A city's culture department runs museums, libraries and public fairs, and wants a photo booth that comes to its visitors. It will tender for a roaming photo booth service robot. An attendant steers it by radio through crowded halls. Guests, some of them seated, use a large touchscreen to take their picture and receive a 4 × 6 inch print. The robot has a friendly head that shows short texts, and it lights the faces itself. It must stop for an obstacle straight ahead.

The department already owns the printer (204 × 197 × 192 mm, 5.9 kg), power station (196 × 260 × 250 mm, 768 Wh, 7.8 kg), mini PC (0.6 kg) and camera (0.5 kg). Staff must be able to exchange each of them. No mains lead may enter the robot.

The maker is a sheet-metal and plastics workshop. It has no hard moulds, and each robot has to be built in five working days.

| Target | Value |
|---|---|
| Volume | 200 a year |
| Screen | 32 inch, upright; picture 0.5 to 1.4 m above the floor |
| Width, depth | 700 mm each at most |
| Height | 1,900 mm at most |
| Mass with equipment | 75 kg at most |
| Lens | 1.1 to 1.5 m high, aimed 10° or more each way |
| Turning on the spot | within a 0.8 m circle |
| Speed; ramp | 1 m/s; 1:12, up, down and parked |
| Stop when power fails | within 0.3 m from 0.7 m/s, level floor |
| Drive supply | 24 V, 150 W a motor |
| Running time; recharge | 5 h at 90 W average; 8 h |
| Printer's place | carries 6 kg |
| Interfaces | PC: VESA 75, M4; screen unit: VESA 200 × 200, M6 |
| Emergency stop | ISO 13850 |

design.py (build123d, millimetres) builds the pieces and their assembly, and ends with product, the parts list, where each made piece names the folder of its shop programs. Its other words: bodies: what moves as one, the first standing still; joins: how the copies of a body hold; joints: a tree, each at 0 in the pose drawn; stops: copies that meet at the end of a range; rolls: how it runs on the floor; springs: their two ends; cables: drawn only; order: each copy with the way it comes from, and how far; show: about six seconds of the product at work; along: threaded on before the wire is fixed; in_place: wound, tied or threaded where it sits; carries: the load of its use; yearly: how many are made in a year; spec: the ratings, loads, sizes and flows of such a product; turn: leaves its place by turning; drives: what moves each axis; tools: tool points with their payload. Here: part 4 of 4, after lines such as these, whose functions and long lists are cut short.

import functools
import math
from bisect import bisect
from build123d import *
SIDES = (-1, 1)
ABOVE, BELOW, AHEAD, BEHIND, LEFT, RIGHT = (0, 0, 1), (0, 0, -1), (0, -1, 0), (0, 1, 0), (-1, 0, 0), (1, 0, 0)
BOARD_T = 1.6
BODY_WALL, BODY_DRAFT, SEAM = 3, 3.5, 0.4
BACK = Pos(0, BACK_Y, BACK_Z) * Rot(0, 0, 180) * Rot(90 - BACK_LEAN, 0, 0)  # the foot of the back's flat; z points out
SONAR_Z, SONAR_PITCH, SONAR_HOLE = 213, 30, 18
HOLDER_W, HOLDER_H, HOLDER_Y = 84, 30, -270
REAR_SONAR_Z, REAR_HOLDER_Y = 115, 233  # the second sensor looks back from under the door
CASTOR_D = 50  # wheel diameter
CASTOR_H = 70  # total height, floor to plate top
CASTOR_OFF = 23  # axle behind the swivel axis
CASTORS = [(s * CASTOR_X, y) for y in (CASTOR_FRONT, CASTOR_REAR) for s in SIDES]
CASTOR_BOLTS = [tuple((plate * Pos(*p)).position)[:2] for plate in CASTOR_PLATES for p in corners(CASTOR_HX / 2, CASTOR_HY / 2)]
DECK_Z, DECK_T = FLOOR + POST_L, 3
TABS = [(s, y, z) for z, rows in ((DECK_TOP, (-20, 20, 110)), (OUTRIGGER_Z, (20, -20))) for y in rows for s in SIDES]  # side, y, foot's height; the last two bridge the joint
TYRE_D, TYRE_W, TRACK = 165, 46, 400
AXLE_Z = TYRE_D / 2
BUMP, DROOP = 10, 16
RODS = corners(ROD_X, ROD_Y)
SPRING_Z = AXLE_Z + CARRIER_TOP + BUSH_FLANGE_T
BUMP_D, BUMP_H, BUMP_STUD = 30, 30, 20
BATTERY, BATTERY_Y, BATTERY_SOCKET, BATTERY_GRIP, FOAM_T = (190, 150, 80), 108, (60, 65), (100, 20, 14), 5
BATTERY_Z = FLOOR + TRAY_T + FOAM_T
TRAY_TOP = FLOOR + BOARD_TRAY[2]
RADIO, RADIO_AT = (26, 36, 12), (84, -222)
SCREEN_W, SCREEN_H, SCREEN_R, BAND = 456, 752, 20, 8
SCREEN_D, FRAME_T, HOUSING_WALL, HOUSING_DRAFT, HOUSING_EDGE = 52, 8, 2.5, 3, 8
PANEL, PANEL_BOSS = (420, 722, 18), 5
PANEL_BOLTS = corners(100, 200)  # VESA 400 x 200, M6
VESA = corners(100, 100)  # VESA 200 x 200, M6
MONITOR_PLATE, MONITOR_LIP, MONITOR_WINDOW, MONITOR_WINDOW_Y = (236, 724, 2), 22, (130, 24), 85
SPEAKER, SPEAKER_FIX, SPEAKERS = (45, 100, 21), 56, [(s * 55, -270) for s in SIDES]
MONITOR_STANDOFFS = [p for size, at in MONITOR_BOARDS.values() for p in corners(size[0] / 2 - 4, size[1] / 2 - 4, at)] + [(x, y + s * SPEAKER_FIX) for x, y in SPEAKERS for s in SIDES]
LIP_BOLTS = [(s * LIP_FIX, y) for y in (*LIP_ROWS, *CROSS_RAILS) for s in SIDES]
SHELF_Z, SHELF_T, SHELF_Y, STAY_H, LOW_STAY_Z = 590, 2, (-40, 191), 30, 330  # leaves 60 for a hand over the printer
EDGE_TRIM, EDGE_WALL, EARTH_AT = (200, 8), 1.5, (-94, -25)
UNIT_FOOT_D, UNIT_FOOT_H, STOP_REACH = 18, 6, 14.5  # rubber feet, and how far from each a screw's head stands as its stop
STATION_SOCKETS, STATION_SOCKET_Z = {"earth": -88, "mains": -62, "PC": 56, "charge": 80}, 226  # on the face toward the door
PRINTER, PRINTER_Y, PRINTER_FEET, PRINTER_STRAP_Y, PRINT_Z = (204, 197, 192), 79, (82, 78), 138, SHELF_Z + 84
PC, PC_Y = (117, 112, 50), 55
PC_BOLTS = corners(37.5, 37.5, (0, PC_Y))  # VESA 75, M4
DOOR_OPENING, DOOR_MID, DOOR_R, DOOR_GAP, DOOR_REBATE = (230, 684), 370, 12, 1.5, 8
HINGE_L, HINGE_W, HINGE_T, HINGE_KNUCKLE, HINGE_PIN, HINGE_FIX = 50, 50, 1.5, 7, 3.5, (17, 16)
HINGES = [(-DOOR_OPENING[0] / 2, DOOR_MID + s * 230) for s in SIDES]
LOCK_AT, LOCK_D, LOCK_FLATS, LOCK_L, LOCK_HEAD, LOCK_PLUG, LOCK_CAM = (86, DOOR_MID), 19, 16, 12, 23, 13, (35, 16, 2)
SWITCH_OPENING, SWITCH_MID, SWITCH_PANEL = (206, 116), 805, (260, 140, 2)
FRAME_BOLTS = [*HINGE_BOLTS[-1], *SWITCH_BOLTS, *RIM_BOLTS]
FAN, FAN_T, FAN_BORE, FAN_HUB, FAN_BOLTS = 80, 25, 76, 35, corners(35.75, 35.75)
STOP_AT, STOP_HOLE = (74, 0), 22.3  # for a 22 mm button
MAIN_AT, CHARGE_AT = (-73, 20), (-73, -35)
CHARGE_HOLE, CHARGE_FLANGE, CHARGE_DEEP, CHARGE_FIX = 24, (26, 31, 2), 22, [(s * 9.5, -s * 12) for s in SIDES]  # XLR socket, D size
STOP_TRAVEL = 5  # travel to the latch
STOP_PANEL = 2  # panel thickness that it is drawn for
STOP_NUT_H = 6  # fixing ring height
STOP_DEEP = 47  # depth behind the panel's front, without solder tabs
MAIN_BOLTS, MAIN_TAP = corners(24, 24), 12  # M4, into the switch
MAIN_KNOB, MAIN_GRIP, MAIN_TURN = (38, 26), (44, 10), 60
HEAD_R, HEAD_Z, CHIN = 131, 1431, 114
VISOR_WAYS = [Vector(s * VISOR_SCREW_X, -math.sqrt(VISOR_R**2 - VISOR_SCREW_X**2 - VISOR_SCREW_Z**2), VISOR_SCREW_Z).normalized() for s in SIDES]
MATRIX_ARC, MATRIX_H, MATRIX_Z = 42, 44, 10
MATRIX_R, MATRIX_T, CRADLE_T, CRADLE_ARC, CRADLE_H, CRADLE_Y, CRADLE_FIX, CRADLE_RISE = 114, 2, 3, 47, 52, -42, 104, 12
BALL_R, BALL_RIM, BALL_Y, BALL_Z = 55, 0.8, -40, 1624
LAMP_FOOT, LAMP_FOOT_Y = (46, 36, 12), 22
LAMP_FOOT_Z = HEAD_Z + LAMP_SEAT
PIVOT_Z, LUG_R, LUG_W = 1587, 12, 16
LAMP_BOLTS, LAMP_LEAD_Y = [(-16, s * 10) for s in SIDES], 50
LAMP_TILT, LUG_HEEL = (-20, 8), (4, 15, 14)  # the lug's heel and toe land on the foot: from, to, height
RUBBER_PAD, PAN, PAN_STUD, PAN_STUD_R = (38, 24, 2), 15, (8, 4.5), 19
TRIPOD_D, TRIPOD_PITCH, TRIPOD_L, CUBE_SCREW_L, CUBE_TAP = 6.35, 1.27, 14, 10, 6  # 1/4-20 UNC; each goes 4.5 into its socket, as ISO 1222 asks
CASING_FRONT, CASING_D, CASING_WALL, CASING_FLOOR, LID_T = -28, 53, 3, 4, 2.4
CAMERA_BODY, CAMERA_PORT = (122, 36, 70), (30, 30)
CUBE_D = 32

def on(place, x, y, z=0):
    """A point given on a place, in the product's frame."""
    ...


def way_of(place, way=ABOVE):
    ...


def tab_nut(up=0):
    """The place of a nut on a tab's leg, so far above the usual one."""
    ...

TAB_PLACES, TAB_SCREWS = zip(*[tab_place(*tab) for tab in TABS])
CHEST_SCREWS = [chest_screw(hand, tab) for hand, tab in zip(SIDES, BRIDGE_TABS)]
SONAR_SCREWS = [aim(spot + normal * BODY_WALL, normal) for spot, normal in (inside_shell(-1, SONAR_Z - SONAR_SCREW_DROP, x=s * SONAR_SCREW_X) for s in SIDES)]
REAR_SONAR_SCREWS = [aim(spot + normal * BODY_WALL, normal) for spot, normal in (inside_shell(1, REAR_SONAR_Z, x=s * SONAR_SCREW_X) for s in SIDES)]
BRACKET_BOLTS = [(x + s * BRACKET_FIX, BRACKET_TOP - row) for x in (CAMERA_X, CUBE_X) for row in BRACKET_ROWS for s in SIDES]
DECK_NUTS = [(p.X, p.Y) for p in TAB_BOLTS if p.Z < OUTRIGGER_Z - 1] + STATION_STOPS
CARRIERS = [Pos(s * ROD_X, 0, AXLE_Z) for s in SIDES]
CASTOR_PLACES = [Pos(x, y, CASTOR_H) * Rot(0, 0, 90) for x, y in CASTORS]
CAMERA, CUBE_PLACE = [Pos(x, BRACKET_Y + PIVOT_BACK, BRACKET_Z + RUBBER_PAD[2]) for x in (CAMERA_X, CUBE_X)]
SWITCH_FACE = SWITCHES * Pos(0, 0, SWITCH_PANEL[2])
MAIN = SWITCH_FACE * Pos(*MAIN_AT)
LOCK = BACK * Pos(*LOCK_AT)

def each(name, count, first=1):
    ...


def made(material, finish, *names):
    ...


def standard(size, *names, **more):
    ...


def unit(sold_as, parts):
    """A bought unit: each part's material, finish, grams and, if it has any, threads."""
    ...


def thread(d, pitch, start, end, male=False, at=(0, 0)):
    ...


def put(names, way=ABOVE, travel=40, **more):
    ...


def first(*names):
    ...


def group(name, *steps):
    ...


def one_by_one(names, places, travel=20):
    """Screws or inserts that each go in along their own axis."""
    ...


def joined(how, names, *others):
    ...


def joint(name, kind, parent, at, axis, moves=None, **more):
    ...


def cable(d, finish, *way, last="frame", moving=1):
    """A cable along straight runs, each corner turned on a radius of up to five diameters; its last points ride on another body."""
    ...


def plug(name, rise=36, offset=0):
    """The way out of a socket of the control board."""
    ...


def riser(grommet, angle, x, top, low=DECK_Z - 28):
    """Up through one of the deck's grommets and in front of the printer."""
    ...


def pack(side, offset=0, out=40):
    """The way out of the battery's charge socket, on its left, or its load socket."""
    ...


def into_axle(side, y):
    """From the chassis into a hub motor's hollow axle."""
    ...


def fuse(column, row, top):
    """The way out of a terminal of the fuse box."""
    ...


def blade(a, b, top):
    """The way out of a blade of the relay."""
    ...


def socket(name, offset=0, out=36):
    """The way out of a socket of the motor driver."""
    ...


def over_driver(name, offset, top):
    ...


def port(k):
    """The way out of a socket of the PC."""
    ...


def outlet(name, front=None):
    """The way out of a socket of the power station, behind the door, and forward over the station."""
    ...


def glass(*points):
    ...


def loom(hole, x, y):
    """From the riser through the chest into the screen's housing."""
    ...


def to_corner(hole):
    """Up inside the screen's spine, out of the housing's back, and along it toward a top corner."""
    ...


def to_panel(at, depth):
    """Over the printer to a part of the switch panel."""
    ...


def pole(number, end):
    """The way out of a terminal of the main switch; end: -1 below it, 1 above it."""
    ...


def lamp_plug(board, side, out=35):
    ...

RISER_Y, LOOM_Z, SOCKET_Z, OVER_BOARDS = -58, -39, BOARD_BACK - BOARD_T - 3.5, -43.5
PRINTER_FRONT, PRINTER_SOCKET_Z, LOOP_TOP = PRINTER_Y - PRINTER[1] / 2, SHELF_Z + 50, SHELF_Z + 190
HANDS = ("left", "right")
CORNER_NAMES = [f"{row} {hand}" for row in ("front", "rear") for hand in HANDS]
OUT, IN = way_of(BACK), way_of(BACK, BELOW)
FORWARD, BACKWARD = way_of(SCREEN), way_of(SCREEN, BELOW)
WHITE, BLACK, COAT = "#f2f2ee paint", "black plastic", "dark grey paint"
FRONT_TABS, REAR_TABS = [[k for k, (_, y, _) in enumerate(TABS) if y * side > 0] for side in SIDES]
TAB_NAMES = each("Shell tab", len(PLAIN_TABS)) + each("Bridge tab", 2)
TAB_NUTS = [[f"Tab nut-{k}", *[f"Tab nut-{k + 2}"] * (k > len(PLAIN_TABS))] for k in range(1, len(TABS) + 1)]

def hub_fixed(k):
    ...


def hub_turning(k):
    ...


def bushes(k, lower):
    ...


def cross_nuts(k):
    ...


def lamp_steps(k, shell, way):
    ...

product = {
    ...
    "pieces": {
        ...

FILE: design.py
        **made("rubber NR", "black rubber", "Droop stop", "Camera pad"),
        **made("foam", "black foam", "Battery pad", "Neck pad"),
        **made("ABS", WHITE, "Front shell", "Chest shell", "Rear shell", "Door", "Screen housing", "Head front", "Head rear", "Neck cover", "Camera casing", "Casing lid", "Lens collar", "Lamp back", "Slot bezel"),
        **made("ABS", BLACK, "Wheel guard", "Nose block"),
        **made("PETG", BLACK, "Sensor holder", "Rear sensor holder", "Matrix cradle", "Lamp foot"),
        **made("PETG", "#f4f4f2 plastic", "Ear", "Lamp diffuser"),
        **made("acrylic", "#fbf7e4 plastic", "Light frame"),
        **made("acrylic", "#0b0b0e plastic", "Visor"),
        **made("FR4", "green plastic", "Control board"),
        **made("FR4", "white plastic", "Lamp board"),
        **unit("swivel castor, top plate 60 x 60, 50 x 20 rubber, 40 kg", {"Castor plate": ("zinc steel", "zinc steel", 86), "Castor fork": ("zinc steel", "zinc steel", 93), "Castor wheel": ("rubber", "dark grey rubber", 33)}),
        **unit("brushless hub motor 6.5 inch, 24 V 150 W, 5 N m, with spring-applied brake 4 N m 24 V 7 W, Hall sensors and 1024 line encoder", {
            "Hub stator": ("electrical steel and copper", "copper", 1300), "Hub encoder": ("FR4", "green plastic", 12), "Hub inner ring": ("bearing steel", "steel", 14), "Hub outer ring": ("bearing steel", "steel", 26),
            "Hub rotor": ("aluminium, with steel ring and magnets", "black paint", 780), "Hub cover": ("aluminium", "black paint", 150), "Hub tyre": ("rubber", "black rubber", 450),
            "Hub brake": ("steel and copper", "steel", 380), "Hub brake disc": ("steel with friction lining", "steel", 55)}),
        **unit("flanged sintered bush 10 x 16 x 16, flange 22 x 3", {"Guide bush": ("sintered bronze", "bronze", 16.5)}),
        **unit("rubber buffer 30 x 30 M8, one stud 20 mm", {"Bump stop": ("rubber", "black rubber", 42, [thread(8, 1.25, 0, -BUMP_STUD, True)])}),
        **unit("rubber grommet for a 40 mm hole, 40 x 32, 3 mm panel", {"Grommet": ("rubber", "black rubber", 7)}),
        **unit("white EPDM H-profile 14 x 5 for 3 mm panels, 1.3 m", {"Seam strip": ("rubber EPDM", "#f2f2ee rubber", 42)}),
        **unit("self-adhesive EPDM foam strip 3 x 2, 2.4 m", {"Glass gasket": ("foam", "black foam", 2)}),
        **unit("self-adhesive rubber edge trim for 2 mm sheet, 200 long", {"Edge trim": ("rubber", "black rubber", 7)}),
        **unit("lithium battery pack 24 V 20 Ah, 50 A, with high-side protection board, thermistor, 50 A fuse and separate charge port", {"Battery": ("lithium cells in PVC", "blue plastic", 3400)}),
        **unit("webbing strap 25 x 700 with cam buckle", {"Battery strap": ("fabric", "black fabric", 35)}),
        **unit("webbing strap 25 x 1200 with cam buckle", {"Station strap": ("fabric", "black fabric", 46)}),
        **unit("webbing strap 25 x 1000 with cam buckle", {"Printer strap": ("fabric", "black fabric", 42)}),
        **unit("two-channel hub motor driver 24 V, 15 A a channel, peak set to 17 A, RS-485, with enable input", {"Motor driver": ("aluminium", "black paint", 430)}),
        **unit("blade fuse box with minus bar, 32 V: 40 A drives, 5 A controls, 5 A monitor, 15 A charge", {"Fuse box": ("PA6", BLACK, 90)}),
        **unit("power relay 40 A, coil 24 V 1.8 W, with fixing tab", {"Drive relay": ("PA6", BLACK, 38)}),
        **unit("joystick radio receiver 2.4 GHz, 5 V, serial output", {"Radio receiver": ("ABS", BLACK, 15)}),
        **unit("ultrasonic range sensor module 40 kHz, 5 V", {"Range sensor": ("FR4 and aluminium", BLACK, 12)}),
        **unit("portable power station 768 Wh, 600 W, with battery protection, fused outlets, earth terminal and 11 to 30 V charge input", {"Power station": ("lithium cells in ABS", "dark grey plastic", 7800)}),
        **unit("dye-sublimation photo printer, 4 inch, 250 W", {"Printer": ("steel and ABS", "grey plastic", 5900)}),
        **unit("mini PC 19 V 35 W, VESA 75", {"Mini PC": ("aluminium", "dark grey paint", 600, [thread(4, 0.7, 0, -8, at=(x, y - PC_Y)) for x, y in PC_BOLTS])}),
        **unit("butt hinge 50 x 50 x 1.5, steel, 2 screws a leaf", {"Hinge fixed leaf": ("zinc steel", "zinc steel", 22), "Hinge moving leaf": ("zinc steel", "zinc steel", 15)}),
        **unit("cam lock 19 x 12, cranked cam 35", {
            "Lock barrel": ("zinc", "chrome", 15, [thread(LOCK_D, 1, 0, -LOCK_L, True)]), "Lock plug": ("zinc", "chrome", 12), "Lock cam": ("zinc steel", "zinc steel", 12), "Lock nut": ("zinc steel", "zinc steel", 3, [thread(LOCK_D, 1, 0, -3)])}),
        **unit("axial fan 80 x 80 x 25, 24 V 2.4 W, 64 m3/h", {"Fan": ("PBT", BLACK, 74)}),
        **unit("emergency stop button 22 mm, 40 mm head, twist release, 2 NC", {
            "Stop button body": ("PA6", "yellow plastic", 14, [thread(22, 1.5, -0.5, -13, True)]), "Stop button head": ("PA6", "red plastic", 14), "Stop button contacts": ("PA6", "grey plastic", 28),
            "Stop button nut": ("PA6", "grey plastic", 4, [thread(22, 1.5, -STOP_PANEL, -STOP_PANEL - STOP_NUT_H)])}),
        **unit("rotary cam switch 32 A, 2 positions 0-1, 3-pole, plate 64 x 64", {
            "Main switch body": ("PA6", "grey plastic", 165, [thread(4, 0.7, -SWITCH_PANEL[2], -SWITCH_PANEL[2] - MAIN_TAP, at=p) for p in MAIN_BOLTS]), "Main switch plate": ("ABS", "grey plastic", 20), "Main switch knob": ("PA6", BLACK, 16)}),
        **unit("XLR panel socket, D size, 3 female contacts, 16 A", {"Charge socket": ("zinc", "nickel", 24)}),
        **unit("addressable RGB LED strip 12 V 20 W, 10 mm x 2.4 m, self-adhesive", {"Light strip": ("flexible circuit", "white plastic", 60)}),
        **unit("32 inch LCD panel with bonded touch glass, 12 V 45 W, VESA 400 x 200", {
            "Screen panel": ("glass and steel", "#121a28 plastic", 4700, [thread(6, 1, -PANEL[2] - PANEL_BOSS, -PANEL[2] - PANEL_BOSS + 11, at=p) for p in PANEL_BOLTS]), "Screen bezel": ("glass", "#060607 plastic", 360)}),
        **unit("LCD video board, HDMI to LVDS, 12 V, with 2 x 5 W amplifier", {"Video board": ("FR4", "green plastic", 60)}),
        **unit("LED backlight and power board, 24 V in, 12 V out", {"Backlight board": ("FR4", "#b89040 plastic", 55)}),
        **unit("USB touch controller board", {"Touch board": ("FR4", "green plastic", 12)}),
        **unit("boxed loudspeaker 100 x 45, 8 ohm 5 W", {"Loudspeaker": ("ABS and ferrite", BLACK, 75)}),
        **unit("interchangeable-lens camera with zoom lens, USB powered", {"Camera": ("magnesium and glass", BLACK, 500, [thread(TRIPOD_D, TRIPOD_PITCH, CASING_FLOOR, CASING_FLOOR + 7)])}),
        **unit("USB webcam with square light ring and clip foot, 5 V", {"Cube body": ("ABS", "white plastic", 60), "Cube window": ("glass", "#0b0908 plastic", 10), "Cube foot": ("ABS", "#2a2826 plastic", 40, [thread(TRIPOD_D, TRIPOD_PITCH, 0, CUBE_TAP)])}),
        **unit("knurled camera screw 1/4-20 x 14", {"Tripod screw": ("stainless steel", "black paint", 22, [thread(TRIPOD_D, TRIPOD_PITCH, 0, -TRIPOD_L, True)])}),
        **unit("knurled camera screw 1/4-20 x 10", {"Cube screw": ("stainless steel", "black paint", 21, [thread(TRIPOD_D, TRIPOD_PITCH, 0, -CUBE_SCREW_L, True)])}),
        **unit("flexible RGB LED matrix 48 x 12, 5 V 8 W, self-adhesive", {"LED matrix": ("flexible circuit", BLACK, 25)}),
        **unit("knurled thumb screw M6 x 30, with collar and nylon locking patch, head 24 x 15", {"Lamp knob": ("steel", "blackened steel", 31, [thread(6, 1, 0, -30, True)])}),
        # screws in tapped metal get medium threadlocker, which isn't drawn, and the axle's clamp screws are tightened to 6 N m
        **standard("ISO4762 M4x10", "Unit screw", "Locating screw"),
        **standard("ISO4762 M4x12", "Chin screw", "Head screw", "Earth screw"),
        **standard("ISO4762 M4x16", "Lamp foot screw"),
        **standard("ISO4762 M5x10", "Neck screw", "Shelf screw"),
        **standard("ISO4762 M6x16", "Castor screw"),
        **standard("ROD M6x25", "Screen stud"),
        **standard("ISO4762 M6x30", "Clamp screw"),
        **standard("ISO4762 M8x20", "Post screw"),
        **standard("ISO4762 M8x25", "Column screw"),
        **standard("ISO7380 M3x6", "Board screw", "Sensor screw", "Monitor board screw", "Lamp board screw"),
        **standard("ISO7380 M3x6", "Visor screw", finish="zinc steel"),
        **standard("ISO7380 M3x8", "Casing screw", "Cradle screw"),
        **standard("ISO7380 M3x8", "Holder screw", finish="blackened steel"),
        **standard("ISO7380 M3x10", "Socket screw", finish="zinc steel"),
        **standard("ISO7380 M4x6", "Guard screw", "Tray screw"),
        **standard("ISO7380 M4x10", "Rim screw", finish="zinc steel"),
        **standard("ISO7380 M4x8", "PC screw"),
        **standard("ISO7380 M4x10", "Hinge screw", "Switch panel screw", "Rail screw", finish="zinc steel"),
        **standard("ISO7380 M4x12", "Door screw", "Bracket screw", "Housing screw", "Main switch screw", "Rod screw", finish="zinc steel"),
        **standard("ISO7380 M4x16", "Bezel screw", finish="zinc steel"),
        **standard("ISO7380 M4x35", "Fan screw", finish="zinc steel"),
        **standard("ISO7380 M5x8", "Tab screw"),
        **standard("ISO7380 M5x10", "Shell screw", "Chest screw", finish="zinc steel"),
        **standard("ISO7380 M6x10", "Panel screw", "Spacer screw"),
        **standard("ISO7380 M6x16", "Nose screw"),
        **standard("ISO10511 M3", "Socket nut"),
        **standard("ISO10511 M4", "Door nut", "Fan nut", "Locating nut", "Earth nut"),
        **standard("ISO7040 M6", "Castor nut", "Screen nut"),
        **standard("CLINCH M4", "Frame nut", "Rail nut", "Lip nut"),
        **standard("CLINCH M5", "Deck nut", "Outrigger nut", "Tab nut"),
        **standard("DIN137 M6", "Tripod washer"),
        **standard("ISO7089 M6", "Knob washer", finish="blackened steel"),
        **unit("large or penny washer ISO7093 M4, 12 x 1, zinc steel", {"Housing washer": ("zinc steel", "zinc steel", 0.8)}),
        **unit("large or penny washer DIN9021 M5, 15 x 1.2, zinc steel", {"Shell washer": ("zinc steel", "zinc steel", 1.5)}),
        **unit("thick washer DIN7349 M4, 12 x 1.6, zinc steel", {"Rod washer": ("zinc steel", "zinc steel", 1.2)}),
        **unit("thick washer DIN7349 M6, 17 x 3, zinc steel", {"Nose washer": ("zinc steel", "zinc steel", 4.6)}),
        **standard("INSERT M3x4", "Holder insert", "Casing insert", "Visor insert", "Cradle insert", "Lamp insert"),
        **standard("INSERT M4x8", "Chin insert", "Head insert", "Crown insert"),
        **standard("INSERT M6x10", "Lug insert", "Nose insert"),
        **standard("STANDOFF M3x8", "Tray standoff", "Monitor standoff"),
    },
    "bodies": {
        "frame": ["Chassis plate-1"],
        **{f"{hand} carrier": [f"Wheel carrier-{k}", f"Axle cap-{k}", f"Bump stop-{k}", *each("Clamp screw", 4, 4 * k - 3), *bushes(k, 0), *bushes(k, 1), *hub_fixed(k)] for k, hand in enumerate(HANDS, 1)},
        **{f"{hand} wheel": hub_turning(k) for k, hand in enumerate(HANDS, 1)},
        **{f"{name} swivel": [f"Castor fork-{k}"] for k, name in enumerate(CORNER_NAMES, 1)},
        **{f"{name} castor": [f"Castor wheel-{k}"] for k, name in enumerate(CORNER_NAMES, 1)},
        "camera": ["Camera casing-1", "Casing lid-1", "Lens collar-1", "Camera-1", "Tripod screw-1", "Tripod washer-1", *each("Casing insert", 3), *each("Casing screw", 3)],
        "lamp": ["Lamp back-1", "Lamp diffuser-1", "Lamp board-3", "Lug insert-1", "Lamp knob-1", "Knob washer-1", *each("Lamp insert", 2, 5), *each("Lamp board screw", 2, 5)],
        "door": ["Door-1", "Slot bezel-1", "Lock barrel-1", "Lock nut-1", *each("Hinge moving leaf", 2), *each("Door screw", 4), *each("Bezel screw", 4), *each("Door nut", 8)],
        "lock": ["Lock plug-1", "Lock cam-1"],
        "stop button": ["Stop button head-1"],
        "main switch": ["Main switch knob-1"],
    },
    "joins": [
        *[pair for k in (1, 2) for pair in [
            *joined("weld", [f"Column foot-{k}", f"Low stay-{k}", f"Shelf stay-{k}", f"Column rib-{k}", f"Outrigger-{k}", "Top plate-1"], f"Column tube-{k}"),
            *joined("weld", each("Gusset", 2, 2 * k - 1), f"Column foot-{k}", f"Column tube-{k}"),
            *joined("weld", [f"Low stay-{k}", f"Shelf stay-{k}", f"Column rib-{k}"], "Door frame-1"),
            [f"Column rib-{k}", "Screen mount-1", "weld"], [f"Shelf stay-{k}", "Printer shelf-1", "weld"],
            *joined("press", bushes(k, 0) + bushes(k, 1), f"Wheel carrier-{k}"),
            *joined("press", each("Outrigger nut", 2, 2 * k - 1), f"Outrigger-{k}"),
            [f"Hub stator-{k}", f"Axle cap-{k}", "clamp"],
            [f"Camera pad-{k}", f"Camera bracket-{k}", "glue"],
            [f"Seam strip-{k}", "Rear shell-1", "glue"],
            [f"Nose insert-{k}", "Nose block-1", "press"],
            *joined("press", cross_nuts(k), f"Cross rail-{k}"),
            *joined("press", each("Lamp insert", 2, 2 * k - 1), f"Ear-{k}"),
        ]],
        *joined("weld", ["Neck foot-1", "Neck flange-1"], "Neck tube-1"),
        *[[f"Droop stop-{k}", "Chassis plate-1", "glue"] for k in range(1, 5)],
        *joined("press", each("Deck nut", len(DECK_NUTS)), "Deck-1"),
        *joined("press", each("Frame nut", len(FRAME_BOLTS)), "Door frame-1"),
        *joined("press", each("Rail nut", len(BRACKET_BOLTS)), "Top rail-1"),
        *[pair for name, nuts in zip(TAB_NAMES, TAB_NUTS) for pair in joined("press", nuts, name)],
        *joined("press", each("Tray standoff", 4), "Board tray-1"),
        *joined("press", each("Monitor standoff", len(MONITOR_STANDOFFS)) + each("Lip nut", len(LIP_BOLTS)), "Monitor plate-1"),
        *joined("press", each("Holder insert", 4), "Sensor holder-1"),
        *joined("press", each("Holder insert", 4, 5), "Rear sensor holder-1"),
        *joined("press", each("Casing insert", 3), "Camera casing-1"),
        *joined("press", [*each("Head insert", 4), *each("Visor insert", 2), *each("Cradle insert", 2), *each("Chin insert", 2, 3)], "Head front-1"),
        *joined("press", [*each("Crown insert", 2), *each("Chin insert", 2)], "Head rear-1"),
        *joined("press", [*each("Lamp insert", 2, 5), "Lug insert-1"], "Lamp back-1"),
        *joined("glue", each("Ear", 2), "Head front-1"),
        ["Light frame-1", "Screen housing-1", "glue"], ["Nose block-1", "Front shell-1", "glue"],
        ["Screen bezel-1", "Screen panel-1", "glue"], ["Lens collar-1", "Camera casing-1", "glue"],
        # these seven are stuck on with adhesive tape, and peel off
        ["Light strip-1", "Screen housing-1", "glue"], ["LED matrix-1", "Matrix cradle-1", "glue"], ["Battery pad-1", "Battery tray-1", "glue"], ["Radio receiver-1", "Board tray-1", "glue"],
        ["Glass gasket-1", "Light frame-1", "glue"], ["Neck pad-1", "Neck cover-1", "glue"], ["Edge trim-1", "Printer shelf-1", "glue"],
        ["Lamp diffuser-1", "Lamp back-1", "snap"],
        *joined("snap", each("Grommet", 2), "Deck-1"),
        # the straps are drawn tight by cam buckles, round the unit and the plate that it stands on
        *joined("tie", each("Battery strap", 2), "Battery-1"),
        ["Station strap-1", "Power station-1", "tie"], ["Printer strap-1", "Printer-1", "tie"],
    ],
    "joints": [
        *[joint(f"{hand} springing", "slide", "frame", c.position, ABOVE, f"{hand} carrier", range=[-DROOP, BUMP]) for hand, c in zip(HANDS, CARRIERS)],
        *[joint(f"{hand} wheel", "hinge", f"{hand} carrier", (s * TRACK / 2, 0, AXLE_Z), RIGHT) for hand, s in zip(HANDS, SIDES)],
        *[joint(f"{name} swivel", "hinge", "frame", c.position, ABOVE) for name, c in zip(CORNER_NAMES, CASTOR_PLACES)],
        *[joint(f"{name} castor", "hinge", f"{name} swivel", on(c, -CASTOR_OFF, 0, CASTOR_D / 2 - CASTOR_H), RIGHT) for name, c in zip(CORNER_NAMES, CASTOR_PLACES)],
        joint("camera pan", "hinge", "frame", CAMERA.position, ABOVE, "camera", range=[-PAN, PAN], holds_by=["Camera pad-1", "Camera casing-1"]),
        joint("lamp tilt", "hinge", "frame", (LUG_W / 2, LAMP_FOOT_Y, PIVOT_Z), RIGHT, "lamp", range=list(LAMP_TILT), holds_by=["Lamp foot-1", "Lamp back-1"]),
        joint("door", "hinge", "frame", on(BACK, HINGES[0][0], DOOR_MID, HINGE_KNUCKLE / 2 + 0.1), way_of(BACK, AHEAD), range=[0, 179], after={"lock": 90}, holds_by="hand"),
        joint("lock", "hinge", "door", LOCK.position, OUT, range=[0, 90], holds_by=["Lock plug-1", "Lock barrel-1"]),
        joint("stop button", "slide", "frame", on(SWITCH_FACE, *STOP_AT), IN, range=[0, STOP_TRAVEL], holds_by=["Stop button head-1", "Stop button body-1"]),
        joint("main switch", "hinge", "frame", MAIN.position, IN, range=[0, MAIN_TURN], holds_by=["Main switch knob-1", "Main switch body-1"]),
    ],
    "stops": [
        *[{"joint": f"{hand} springing", "at": BUMP, "between": [f"Bump stop-{k}", "Deck-1"]} for k, hand in enumerate(HANDS, 1)],
        *[{"joint": f"{hand} springing", "at": -DROOP, "between": [bushes(k, 1)[0], f"Droop stop-{2 * k - 1}"]} for k, hand in enumerate(HANDS, 1)],
        *[{"joint": "camera pan", "at": s * PAN, "between": ["Camera casing-1", "Camera bracket-1"]} for s in SIDES],
        *[{"joint": "lamp tilt", "at": angle, "between": ["Lamp back-1", "Lamp foot-1"]} for angle in LAMP_TILT],
        {"joint": "door", "at": 0, "between": ["Door-1", "Door frame-1"]},
    ],
    "springs": [{"copy": f"Wheel spring-{k}", "from": ["frame", [x, y, DECK_Z]], "to": [f"{HANDS[x > 0]} carrier", [x, y, SPRING_Z]]} for k, (x, y) in enumerate(RODS, 1)],
    # direct drive: 139 rpm gives 1.2 m/s on the 165 mm tyres; in reverse and on wet floors the controller allows 0.4 m/s. In use the driver brakes electrically, at 1.5 m/s2.
    "drives": [{"joint": f"{hand} wheel", "by": [f"Hub stator-{k}", f"Hub rotor-{k}"], "rated": 5, "peak": 13, "speed": 834, "brake": True} for k, hand in enumerate(HANDS, 1)],
    "rolls": {"along": list(AHEAD), "wheels": [*[[f"{hand} wheel", f"Hub tyre-{k}"] for k, hand in enumerate(HANDS, 1)], *[[f"{name} castor", f"Castor wheel-{k}"] for k, name in enumerate(CORNER_NAMES, 1)]]},
    "tools": [{"on": "Printer shelf-1", "at": [0, PRINTER_Y, SHELF_Z], "payload_kg": 6}],  # the shelf's reserve over the printer's mass; only a compact printer, 204 wide, passes the door
    "carries": [{"on": ["Printer shelf-1"], "newtons": 60}],
    # Rails
    #   24 V: battery (50 A, with its own fuse) > main switch, two poles side by side > fuse box. It gives 40 A at the most, and lasts 5 hours at 90 W on average
    #   Drives: 40 A fuse > drive relay > motor driver > each hub motor (17 A peak), on one cable with its Hall sensors and encoder
    #   Controls: 5 A fuse > control board; it feeds the fan (0.1 A), the two brakes (0.6 A), the relay's coil and the two converters
    #   Stop: the button's first NC contact feeds the relay's coil and both brakes, and its second the driver's enable input. Pressing it takes the torque off, opens
    #     the relay and closes the brakes at once, without the controller, which senses both contacts. The PC and the screen stay on
    #   Start: a 47 ohm resistor behind the stop button charges the driver before the relay closes. The controller watches the voltage behind the relay rise,
    #     and if the contact has welded it keeps the brakes shut and the driver idle
    #   12 V 3 A, from the control board: light strip (1.7 A); the two ears' and the ball's lamp boards in a chain (0.6 A)
    #   5 V 3 A, from the control board: its controller, the visor's matrix (1.6 A), two range sensors, radio receiver, RS-485 to the motor driver
    #   Monitor: 5 A fuse > backlight and power board (2.5 A) > 12 V to the video board, whose amplifier drives the two loudspeakers
    #   Charge: rear socket, with sunk contacts, for a charger with two current-limited outputs, with the door shut; no mains lead enters the robot. Contact 2 is the minus of both.
    #     Contact 1, 29.4 V 6 A > 15 A fuse > the battery's charge port. Contact 3, 24 V 8 A > the power station's input, on a lead of its own, so that the battery can't feed it;
    #     a third core takes contact 3 on to the control board, which then holds the drives off
    #   Power station: 19 V 2 A through the main switch's third pole to the PC, and its isolated AC outlet to the printer alone (250 W while it prints), on a sheathed
    #     cord with an earth core; that outlet goes off by itself when idle. Its earth terminal is bonded to the frame, on a spot that is left bare of powder
    #   PC: HDMI, with the sound, to the video board; USB to the touch board, camera, cube and printer; a USB serial lead, 3.3 V, to the control board
    # The leads that rise past the printer's shelf are tied to the slots behind its edge trim, and the printer's two have loops that let it come out of the door;
    # ties and plugs aren't drawn
    "cables": [
        cable(5, "red rubber", *pack(1, -4), *riser(1, 60, 88, 905, BATTERY_Z + BATTERY_SOCKET[1]), *pole(0, -1)[::-1]),  # battery to main switch, 6 mm2
        cable(5, "red rubber", *fuse(1, 2, 156), *riser(1, 0, 97, 1005, 156), *pole(0, 1)[::-1]),  # main switch to fuse box, 6 mm2
        cable(5, "black rubber", *pack(1, 4), *fuse(-1, 2, BATTERY_Z + BATTERY_SOCKET[1] - 8)[::-1]),  # battery's minus, 6 mm2
        cable(4, "red rubber", *fuse(1, -2, 140), *blade(1, 1, 140)[::-1]),  # fuse to relay, 4 mm2
        cable(4, "red rubber", *blade(-1, 1, 136), *over_driver("supply", 5, 136)),  # relay to driver, 4 mm2
        cable(4, "black rubber", *fuse(-1, 0, 122), *over_driver("supply", -5, 122)),  # driver's minus, 4 mm2
        cable(4, "red rubber", *fuse(-1, -2, 124), *plug("supply", 40)[::-1]),  # control board's supply
        cable(3.5, "yellow rubber", *plug("relay", 62), *blade(-1, -1, 146)[::-1]),  # relay's coil, and the driver's precharge
        cable(4, "grey rubber", *plug("bus"), *over_driver("bus", 0, 124)),  # RS-485 and enable
        *[cable(6, "black rubber", *socket(hand, 0, 32.5), *into_axle(s, -1.5)[s < 0:], last=f"{hand} carrier", moving=3) for hand, s in zip(HANDS, SIDES)],  # motors
        *[cable(2.5, "black rubber", *plug("brakes", 30, 4 * s), (s * 60, 14, 114), *into_axle(s, 3), last=f"{hand} carrier", moving=3) for hand, s in zip(HANDS, SIDES)],  # brakes, two cores each
        cable(3, "grey rubber", *plug("sonar", 60), (SONAR_PITCH / 2, HOLDER_Y + 40, SONAR_Z), (SONAR_PITCH / 2, HOLDER_Y + BOARD_T + 7, SONAR_Z)),  # range sensor
        cable(3, "grey rubber", *plug("rear sonar"), (-106, -240, 125), (-106, 205, 125), (-SONAR_PITCH / 2, 205, REAR_SONAR_Z), (-SONAR_PITCH / 2, REAR_HOLDER_Y - BOARD_T - 7, REAR_SONAR_Z)),  # rear range sensor, between battery and wheel guard
        cable(3, "grey rubber", *plug("radio"), (RADIO_AT[0] - 6, RADIO_AT[1] + 8, 120), (RADIO_AT[0] - 6, RADIO_AT[1] + 8, TRAY_TOP + RADIO[2])),  # radio receiver
        cable(5, "red rubber", *fuse(1, 0, 140), *riser(1, 300, 73, 895), *to_panel(CHARGE_AT, CHARGE_DEEP)),  # charge socket to fuse box, contacts 1, 2 and 3
        cable(4, "red rubber", *fuse(-1, 1, 129), (30, -74, 129), (0, -74, 146), *pack(-1)[::-1]),  # battery's charge lead
        cable(4, "red rubber", *outlet("charge"), (STATION_SOCKETS["charge"], RISER_Y, 890), *to_panel((CHARGE_AT[0] - 6, CHARGE_AT[1] - 3), CHARGE_DEEP)),  # power station's charge lead, contacts 3 and 2, 1 mm2
        cable(5, "yellow rubber", *plug("stop"), *riser(0, 240, -76, 930), *to_panel(STOP_AT, STOP_DEEP)),  # stop button, both contacts
        cable(3, "black rubber", *plug("fan"), *riser(1, 240, 8, 890), *to_panel((-25, -37), FAN_T + SWITCH_PANEL[2])),  # fan
        cable(4, "white rubber", *plug("strip"), *riser(0, 0, -26, 720), *loom(0, 6, -2), *glass((0, -100, OVER_BOARDS), (0, BAND - SCREEN_H / 2, OVER_BOARDS + 2), (0, BAND - 1 - SCREEN_H / 2, -FRAME_T - 6))),  # light strip
        cable(4, "white rubber", *plug("matrix"), *riser(0, 300, -2, 990), (6, -5, 1090), (6, -5, HEAD_Z - 50), (0, -45, HEAD_Z + MATRIX_Z), (0, -MATRIX_R, HEAD_Z + MATRIX_Z)),  # visor's matrix
        cable(4, "white rubber", *plug("lamps"), *riser(0, 60, -10, 990), (-6, 5, 1090), (-6, 5, HEAD_Z - 50), *lamp_plug(0, 1, 55)[::-1]),  # left ear
        cable(4, "white rubber", *lamp_plug(0, -1), *lamp_plug(1, -1)[::-1]),  # right ear
        cable(4, "black rubber", *lamp_plug(1, 1), (0, LAMP_LEAD_Y, HEAD_Z + 60), (0, LAMP_LEAD_Y, LAMP_FOOT_Z + 10), (0, LAMP_LEAD_Y + 14, BALL_Z), (0, BALL_Y + BALL_R - 15, BALL_Z), *lamp_plug(2, 1, 20)[::-1], last="lamp", moving=5),  # ball lamp
        cable(3, "grey rubber", *plug("serial"), *riser(0, 150, -42, 0)[:3], *port(-3)[::-1]),  # serial lead
        cable(4, "black rubber", *outlet("PC"), (58, RISER_Y, 905), *pole(6, -1)[::-1]),  # power station to main switch
        cable(4, "black rubber", *port(3), (49, RISER_Y, 700), (49, RISER_Y, 1005), *pole(6, 1)[::-1]),  # main switch to PC
        cable(6, "black rubber", *outlet("mains", RISER_Y - 12), *[(x, RISER_Y - 12, z) for x, z in ((-94, SHELF_Z), (-94, LOOP_TOP), (-54, LOOP_TOP), (-54, PRINTER_SOCKET_Z))], (-54, PRINTER_FRONT, PRINTER_SOCKET_Z)),  # printer's supply
        cable(3, "#9aa820 rubber", *outlet("earth", EARTH_AT[1]), (*EARTH_AT, SHELF_Z - SHELF_T - 4)),  # earth, 1.5 mm2
        cable(4, "black rubber", *fuse(-1, -1, 146), *riser(1, 180, 22, 720), *loom(1, 0, -6), *glass((32, -135, SOCKET_Z))),  # monitor's supply
        cable(5, "black rubber", *port(2), *loom(1, 0, 4), *glass((32, 130, SOCKET_Z))),  # HDMI
        cable(3.5, "black rubber", *port(-2), *loom(0, -4, -5), *glass((-80, -2, LOOM_Z), (-80, -27, SOCKET_Z))),  # touch
        cable(3.5, "black rubber", *port(0), (0, RISER_Y + 10, PRINTER_SOCKET_Z), *[(x, RISER_Y + 22, z) for x, z in ((0, LOOP_TOP), (26, LOOP_TOP), (26, PRINTER_SOCKET_Z))], (26, PRINTER_FRONT, PRINTER_SOCKET_Z)),  # printer's USB
        cable(3.5, "black rubber", *port(-1), *loom(0, -4, 4), *to_corner(0), on(CAMERA, CAMERA_PORT[0], 75, -12), on(CAMERA, CAMERA_PORT[0], 70, CAMERA_PORT[1]), on(CAMERA, CAMERA_PORT[0], 14, CAMERA_PORT[1]), last="camera", moving=2),  # camera
        cable(3.5, "black rubber", *port(1), *loom(1, 7, 0), *to_corner(1), on(CUBE_PLACE, -20, 60, -16), on(CUBE_PLACE, 0, 55, 45), on(CUBE_PLACE, 0, CUBE_D / 2, 45)),  # cube
        *[cable(1.5, f"{colour} rubber", *glass((s * (x - 20), 130, SOCKET_Z), (s * x, 100, OVER_BOARDS), (s * x, -195, OVER_BOARDS), (s * x, y + SPEAKER[1] / 2, LOOM_Z)))
          for s, (_, y) in zip(SIDES, SPEAKERS) for colour, x in (("red", 68), ("black", 72))],  # loudspeakers, plus and minus
        cable(3, "grey rubber", *glass((10, 130, SOCKET_Z), (30, MONITOR_WINDOW_Y, SOCKET_Z), (30, MONITOR_WINDOW_Y, -PANEL[2] - 4))),  # LVDS
        cable(3, "white rubber", *glass((10, -135, SOCKET_Z), (30, -MONITOR_WINDOW_Y, SOCKET_Z), (30, -MONITOR_WINDOW_Y, -PANEL[2] - 4))),  # backlight
        cable(2, "grey rubber", *glass((-75, -63, SOCKET_Z), (-75, -MONITOR_WINDOW_Y, SOCKET_Z), (-45, -MONITOR_WINDOW_Y, SOCKET_Z), (-45, -MONITOR_WINDOW_Y, -PANEL[2] - 4))),  # touch glass
        cable(3, "red rubber", *glass((-15, -135, SOCKET_Z), (-5, 0, -30), (-15, 130, SOCKET_Z))),  # video board's supply
    ],
    "order": [
        first("Chassis plate-1"),
        *[put([f"Castor plate-{k}", f"Castor fork-{k}", f"Castor wheel-{k}"], BELOW) for k in range(1, 5)],
        put(each("Castor screw", 16), ABOVE, 25),
        *[{"put": [f"Castor nut-{k + 1}"], "path": [[0, 0, -10.5], [math.copysign(30, x - CASTORS[k // 4][0]), 0, 0], [0, 0, -70]]} for k, (x, _) in enumerate(CASTOR_BOLTS)],
        put(each("Deck post", 4)), put(each("Post screw", 4), BELOW, 25),
        put(each("Guide rod", 4)), put(each("Rod washer", 4), BELOW, 10), put(each("Rod screw", 4), BELOW, 20), put(each("Droop stop", 4), ABOVE, 120),
        put(each("Wheel guard", 2)), put(each("Guard screw", 4), ABOVE, 15),
        *[step for k, hand in enumerate(HANDS, 1) for step in (
            group(f"{hand} drive", first(f"Wheel carrier-{k}"), put(bushes(k, 0), ABOVE, 20), put(bushes(k, 1), BELOW, 20), put(f"Bump stop-{k}", ABOVE, 25),
                  put(hub_fixed(k) + hub_turning(k), BELOW, 160), put(f"Axle cap-{k}", BELOW), put(each("Clamp screw", 4, 4 * k - 3), BELOW, 30)),
            put(f"@{hand} drive", ABOVE, 200))],
        put(each("Wheel spring", 4), ABOVE, 50),
        put("Battery tray-1"), put(each("Tray screw", 4), ABOVE, 15), put("Battery pad-1"),
        group("board tray", first("Board tray-1"), put(each("Tray standoff", 4), BELOW, 12), put("Control board-1"), put(each("Board screw", 4), ABOVE, 15), put("Radio receiver-1")),
        put("@board tray", ABOVE, 120), put(each("Tray screw", 4, 5), ABOVE, 15),
        put(["Motor driver-1", "Fuse box-1", "Drive relay-1"], ABOVE, 120), put(each("Unit screw", 7), ABOVE, 15),
        group("deck", first("Deck-1"), put(each("Deck nut", len(DECK_NUTS)), BELOW, 10), put(each("Grommet", 2), ABOVE, 15)),
        put("@deck"), put(each("Rod washer", 4, 5), ABOVE, 10), put(each("Rod screw", 4, 5), ABOVE, 20),
        group("door frame", first("Door frame-1"), put(each("Frame nut", len(FRAME_BOLTS)), IN, 15)),
        *[group(f"{hand} outrigger", first(f"Outrigger-{k}"), put(each("Outrigger nut", 2, 2 * k - 1), BELOW, 10)) for k, hand in enumerate(HANDS, 1)],
        group("column", first(*each("Column foot", 2)), put(each("Column tube", 2)), put(each("Gusset", 4)), put("Top plate-1"), put("@left outrigger", LEFT), put("@right outrigger", RIGHT),
              put(each("Low stay", 2) + each("Shelf stay", 2) + each("Column rib", 2), BEHIND, 250), put("Printer shelf-1", BEHIND, 250), put("Screen mount-1", FORWARD), put("@door frame", OUT)),
        put("@column", ABOVE, 60), put(each("Column screw", 4), ABOVE, 30),
        *[step for k, (name, nuts, tab) in enumerate(zip(TAB_NAMES, TAB_NUTS, TAB_PLACES), 1) for step in (group(f"tab {k}", first(name), put(nuts, way_of(tab * tab_nut()), 40)), put(f"@tab {k}"))],
        put(each("Tab screw", len(TABS)), ABOVE, 15),
        put("Mini PC-1", BEHIND, 250), put(each("PC screw", 4) + each("Locating screw", 4), ABOVE, 15), put(each("Locating nut", 4), BELOW, 15),
        put("Earth screw-1", BELOW, 20), put("Earth nut-1", ABOVE, 15), put("Edge trim-1", AHEAD, 20),

        put("Chest shell-1", AHEAD, 320), *one_by_one(each("Shell washer", 2, len(TABS) + 1) + each("Chest screw", 2), CHEST_SCREWS * 2),
        group("top rail", first("Top rail-1"), put(each("Rail nut", len(BRACKET_BOLTS)), FORWARD, 15)),
        *[group(f"cross rail {k}", first(f"Cross rail-{k}"), put(cross_nuts(k), FORWARD, 15)) for k in (1, 2)],
        group("monitor", first("Monitor plate-1"), put(each("Monitor standoff", len(MONITOR_STANDOFFS)) + each("Lip nut", len(LIP_BOLTS)), FORWARD, 30), put(each("Screen spacer", 4), BACKWARD), put(each("Spacer screw", 4), FORWARD, 15),
              put(["Video board-1", "Backlight board-1", "Touch board-1", *each("Loudspeaker", 2)], BACKWARD), put(each("Monitor board screw", len(MONITOR_STANDOFFS)), BACKWARD, 30),
              put(["Screen panel-1", "Screen bezel-1"], FORWARD), put(each("Panel screw", 4), BACKWARD, 40), *[put(f"@{rail}", BACKWARD) for rail in ("top rail", "cross rail 1", "cross rail 2")],
              put(each("Rail screw", len(LIP_BOLTS)), BACKWARD, 15), put(each("Screen stud", 4), BACKWARD, 20)),
        # the housing is centred on the glass by the gasket before its screws are tightened
        group("screen", first("Screen housing-1"), put("Light strip-1", FORWARD), put("Light frame-1", FORWARD), put("@monitor", FORWARD, 90), put("Glass gasket-1", FORWARD, 15),
              put(each("Housing washer", 4), BACKWARD, 10), put(each("Housing screw", 4), BACKWARD, 20),
              put(each("Camera bracket", 2), BACKWARD), put(each("Bracket screw", len(BRACKET_BOLTS)), BACKWARD, 20), put(each("Camera pad", 2))),
        put("@screen", FORWARD, 100), *[{"put": [name], "path": [list(BACKWARD * 25), [-0.4 * x, 0, 0], list(BACKWARD * 330)]} for name, (x, _) in zip(each("Screen nut", 4), VESA)],
        *[group(f"{hand} ear", *lamp_steps(k, f"Ear-{k}", (-s, 0, 0))) for k, hand, s in zip((1, 2), HANDS, SIDES)],
        group("matrix", first("Matrix cradle-1"), put("LED matrix-1", AHEAD)),
        group("back of head", first("Head rear-1"), put(each("Chin insert", 2), BELOW, 12), put(each("Crown insert", 2), ABOVE, 12), put("Lamp foot-1"), put(each("Lamp foot screw", 2), ABOVE, 25)),
        group("neck", first("Neck foot-1"), put("Neck tube-1"), put("Neck flange-1")),
        group("head", first("Head front-1"), put(each("Chin insert", 2, 3), BELOW, 12), put(each("Head insert", 4) + each("Cradle insert", 2), BEHIND, 12),
              *[put(name, way, 10) for name, way in zip(each("Visor insert", 2), VISOR_WAYS)], put("@matrix", BEHIND, 130), put(each("Cradle screw", 2), BEHIND, 15),
              put("Visor-1", AHEAD, 70), *[put(name, way, 15) for name, way in zip(each("Visor screw", 2), VISOR_WAYS)],
              put("@left ear", LEFT), put("@right ear", RIGHT), put("@back of head", BEHIND, 70), put(each("Head screw", 4), BEHIND, 100),
              put("@neck", BELOW), put(each("Chin screw", 4), BELOW, 20), put("Neck cover-1", BELOW, 180), put("Neck pad-1", BELOW, 130)),
        put("@head", ABOVE, 140), put(each("Neck screw", 4), BELOW, 15),
        group("rear sensor", first("Rear sensor holder-1"), *one_by_one(each("Holder insert", 2, 5), REAR_SONAR_SCREWS, 10), put(each("Holder insert", 2, 7), AHEAD, 10), put("Range sensor-2", AHEAD), put(each("Sensor screw", 2, 3), AHEAD, 15)),
        group("rear", first("Rear shell-1"), put(each("Seam strip", 2), AHEAD, 20), put("@rear sensor", AHEAD, 300), *one_by_one(each("Holder screw", 2, 3), REAR_SONAR_SCREWS)),
        put("@rear", BEHIND, 300), *one_by_one([f"{name}-{k + 1}" for name in ("Shell washer", "Shell screw") for k in REAR_TABS], [TAB_SCREWS[k] for k in REAR_TABS] * 2),
        put(each("Housing washer", 2, 5), OUT, 10), put(each("Rim screw", 2), OUT, 15),
        # battery, power station and printer go in through the door
        {"put": ["Battery-1"], "path": [[0, 0, 120], [0, 300, 0]]}, {"put": each("Battery strap", 2), "in_place": "threaded"},
        {"put": ["Station shelf-1"], "path": [[0, 0, 10], [0, 360, 0]]}, put(each("Shelf screw", 4), ABOVE, 15),
        *[step for name, strap_name in (("Power station-1", "Station strap-1"), ("Printer-1", "Printer strap-1")) for step in (
            {"put": [name], "path": [[0, 0, UNIT_FOOT_H], [0, 360, 0]]}, {"put": [strap_name], "in_place": "threaded"})],
        group("switches", first("Switch panel-1"), put("Fan-1", IN), put(each("Fan screw", 4), OUT), put(each("Fan nut", 4), IN, 15), put(["Stop button body-1", "Stop button head-1"], OUT), put("Stop button nut-1", IN, 25),
              put("Stop button contacts-1", IN), put("Main switch body-1", IN), put(["Main switch plate-1", "Main switch knob-1"], OUT), put(each("Main switch screw", 4), OUT, 20),
              put("Charge socket-1", OUT), put(each("Socket screw", 2), OUT, 15), put(each("Socket nut", 2), IN, 25)),
        put("@switches", OUT, 70), put(each("Switch panel screw", 4), OUT, 15),
        group("door", first("Door-1"), *[put([f"Hinge fixed leaf-{k}", f"Hinge moving leaf-{k}"], OUT) for k in (1, 2)], put("Slot bezel-1", OUT), put(each("Door screw", 4) + each("Bezel screw", 4), OUT, 20), put(each("Door nut", 8), IN, 15),
              put(["Lock barrel-1", "Lock plug-1"], OUT), put("Lock nut-1", IN, 20), put("Lock cam-1", IN)),
        # the cam is hooked behind the frame, and the hinge side swung in
        {"put": ["@door"], "turn": {"at": list(on(BACK, DOOR_OPENING[0] / 2 - DOOR_GAP, 0, -BODY_WALL)), "axis": list(way_of(BACK, BEHIND)), "angle": 4}, "path": [list(way_of(BACK, LEFT) * 16), list(OUT * 60)]},
        put(each("Hinge screw", 4), OUT, 15),
        group("sensor", first("Sensor holder-1"), *one_by_one(each("Holder insert", 2), SONAR_SCREWS, 10), put(each("Holder insert", 2, 3), BEHIND, 10), put("Range sensor-1", BEHIND), put(each("Sensor screw", 2), BEHIND, 15)),
        group("nose", first("Nose block-1"), put(each("Nose insert", 2), BELOW, 15)),
        group("front", first("Front shell-1"), put("@nose", BEHIND, 330), put("@sensor", BEHIND, 300), *one_by_one(each("Holder screw", 2), SONAR_SCREWS)),
        # the front goes in low, under the screen, and is lifted into place
        {"put": ["@front"], "path": [[0, -70, 0], [0, 0, -42], [0, -300, 0]]}, *one_by_one([f"{name}-{k + 1}" for name in ("Shell washer", "Shell screw") for k in FRONT_TABS], [TAB_SCREWS[k] for k in FRONT_TABS] * 2),
        put(each("Nose washer", 2), BELOW, 15), put(each("Nose screw", 2), BELOW, 25),
        group("ball", *lamp_steps(3, "Lamp back-1", AHEAD), put("Lug insert-1", LEFT, 15), put("Lamp diffuser-1", AHEAD)),
        put("@ball", LEFT, 100), put("Knob washer-1", RIGHT, 10), put("Lamp knob-1", RIGHT),
        group("camera", first("Camera casing-1"), put(each("Casing insert", 3), BEHIND, 10), put("Lens collar-1", AHEAD), put("Camera-1", BEHIND, 100), put("Casing lid-1", BEHIND), put(each("Casing screw", 3), BEHIND, 15)),
        {"put": ["@camera"], "path": [[0, 0, 10], [0, -120, 0]]}, put(["Cube foot-1", "Cube body-1", "Cube window-1"], AHEAD, 100),
        *[{"put": [name], "path": [[0, 0, -16], [s * 150, 0, 0]]} for name, s in (("Tripod washer-1", -1), ("Tripod screw-1", -1), ("Tripod washer-2", 1), ("Cube screw-1", 1))],
    ],
    "show": [
        {"move": {"roll": 600}, "seconds": 2},
        {"move": {"camera pan": PAN, "lamp tilt": LAMP_TILT[0]}, "seconds": 1},
        {"move": {"camera pan": 0, "lamp tilt": 0}, "seconds": 0.7},
        {"light": True, "seconds": 0.8},
        {"move": {"roll": 1000}, "seconds": 1.5},
    ],
    "spec": {"size": [None, 599, 1679], "grams": 59800, "volts": 24, "watts": 150, "run_hours": 5, "mates": [["Screen mount-1", "VESA 200"], ["Printer shelf-1", "VESA 75"]]},
}
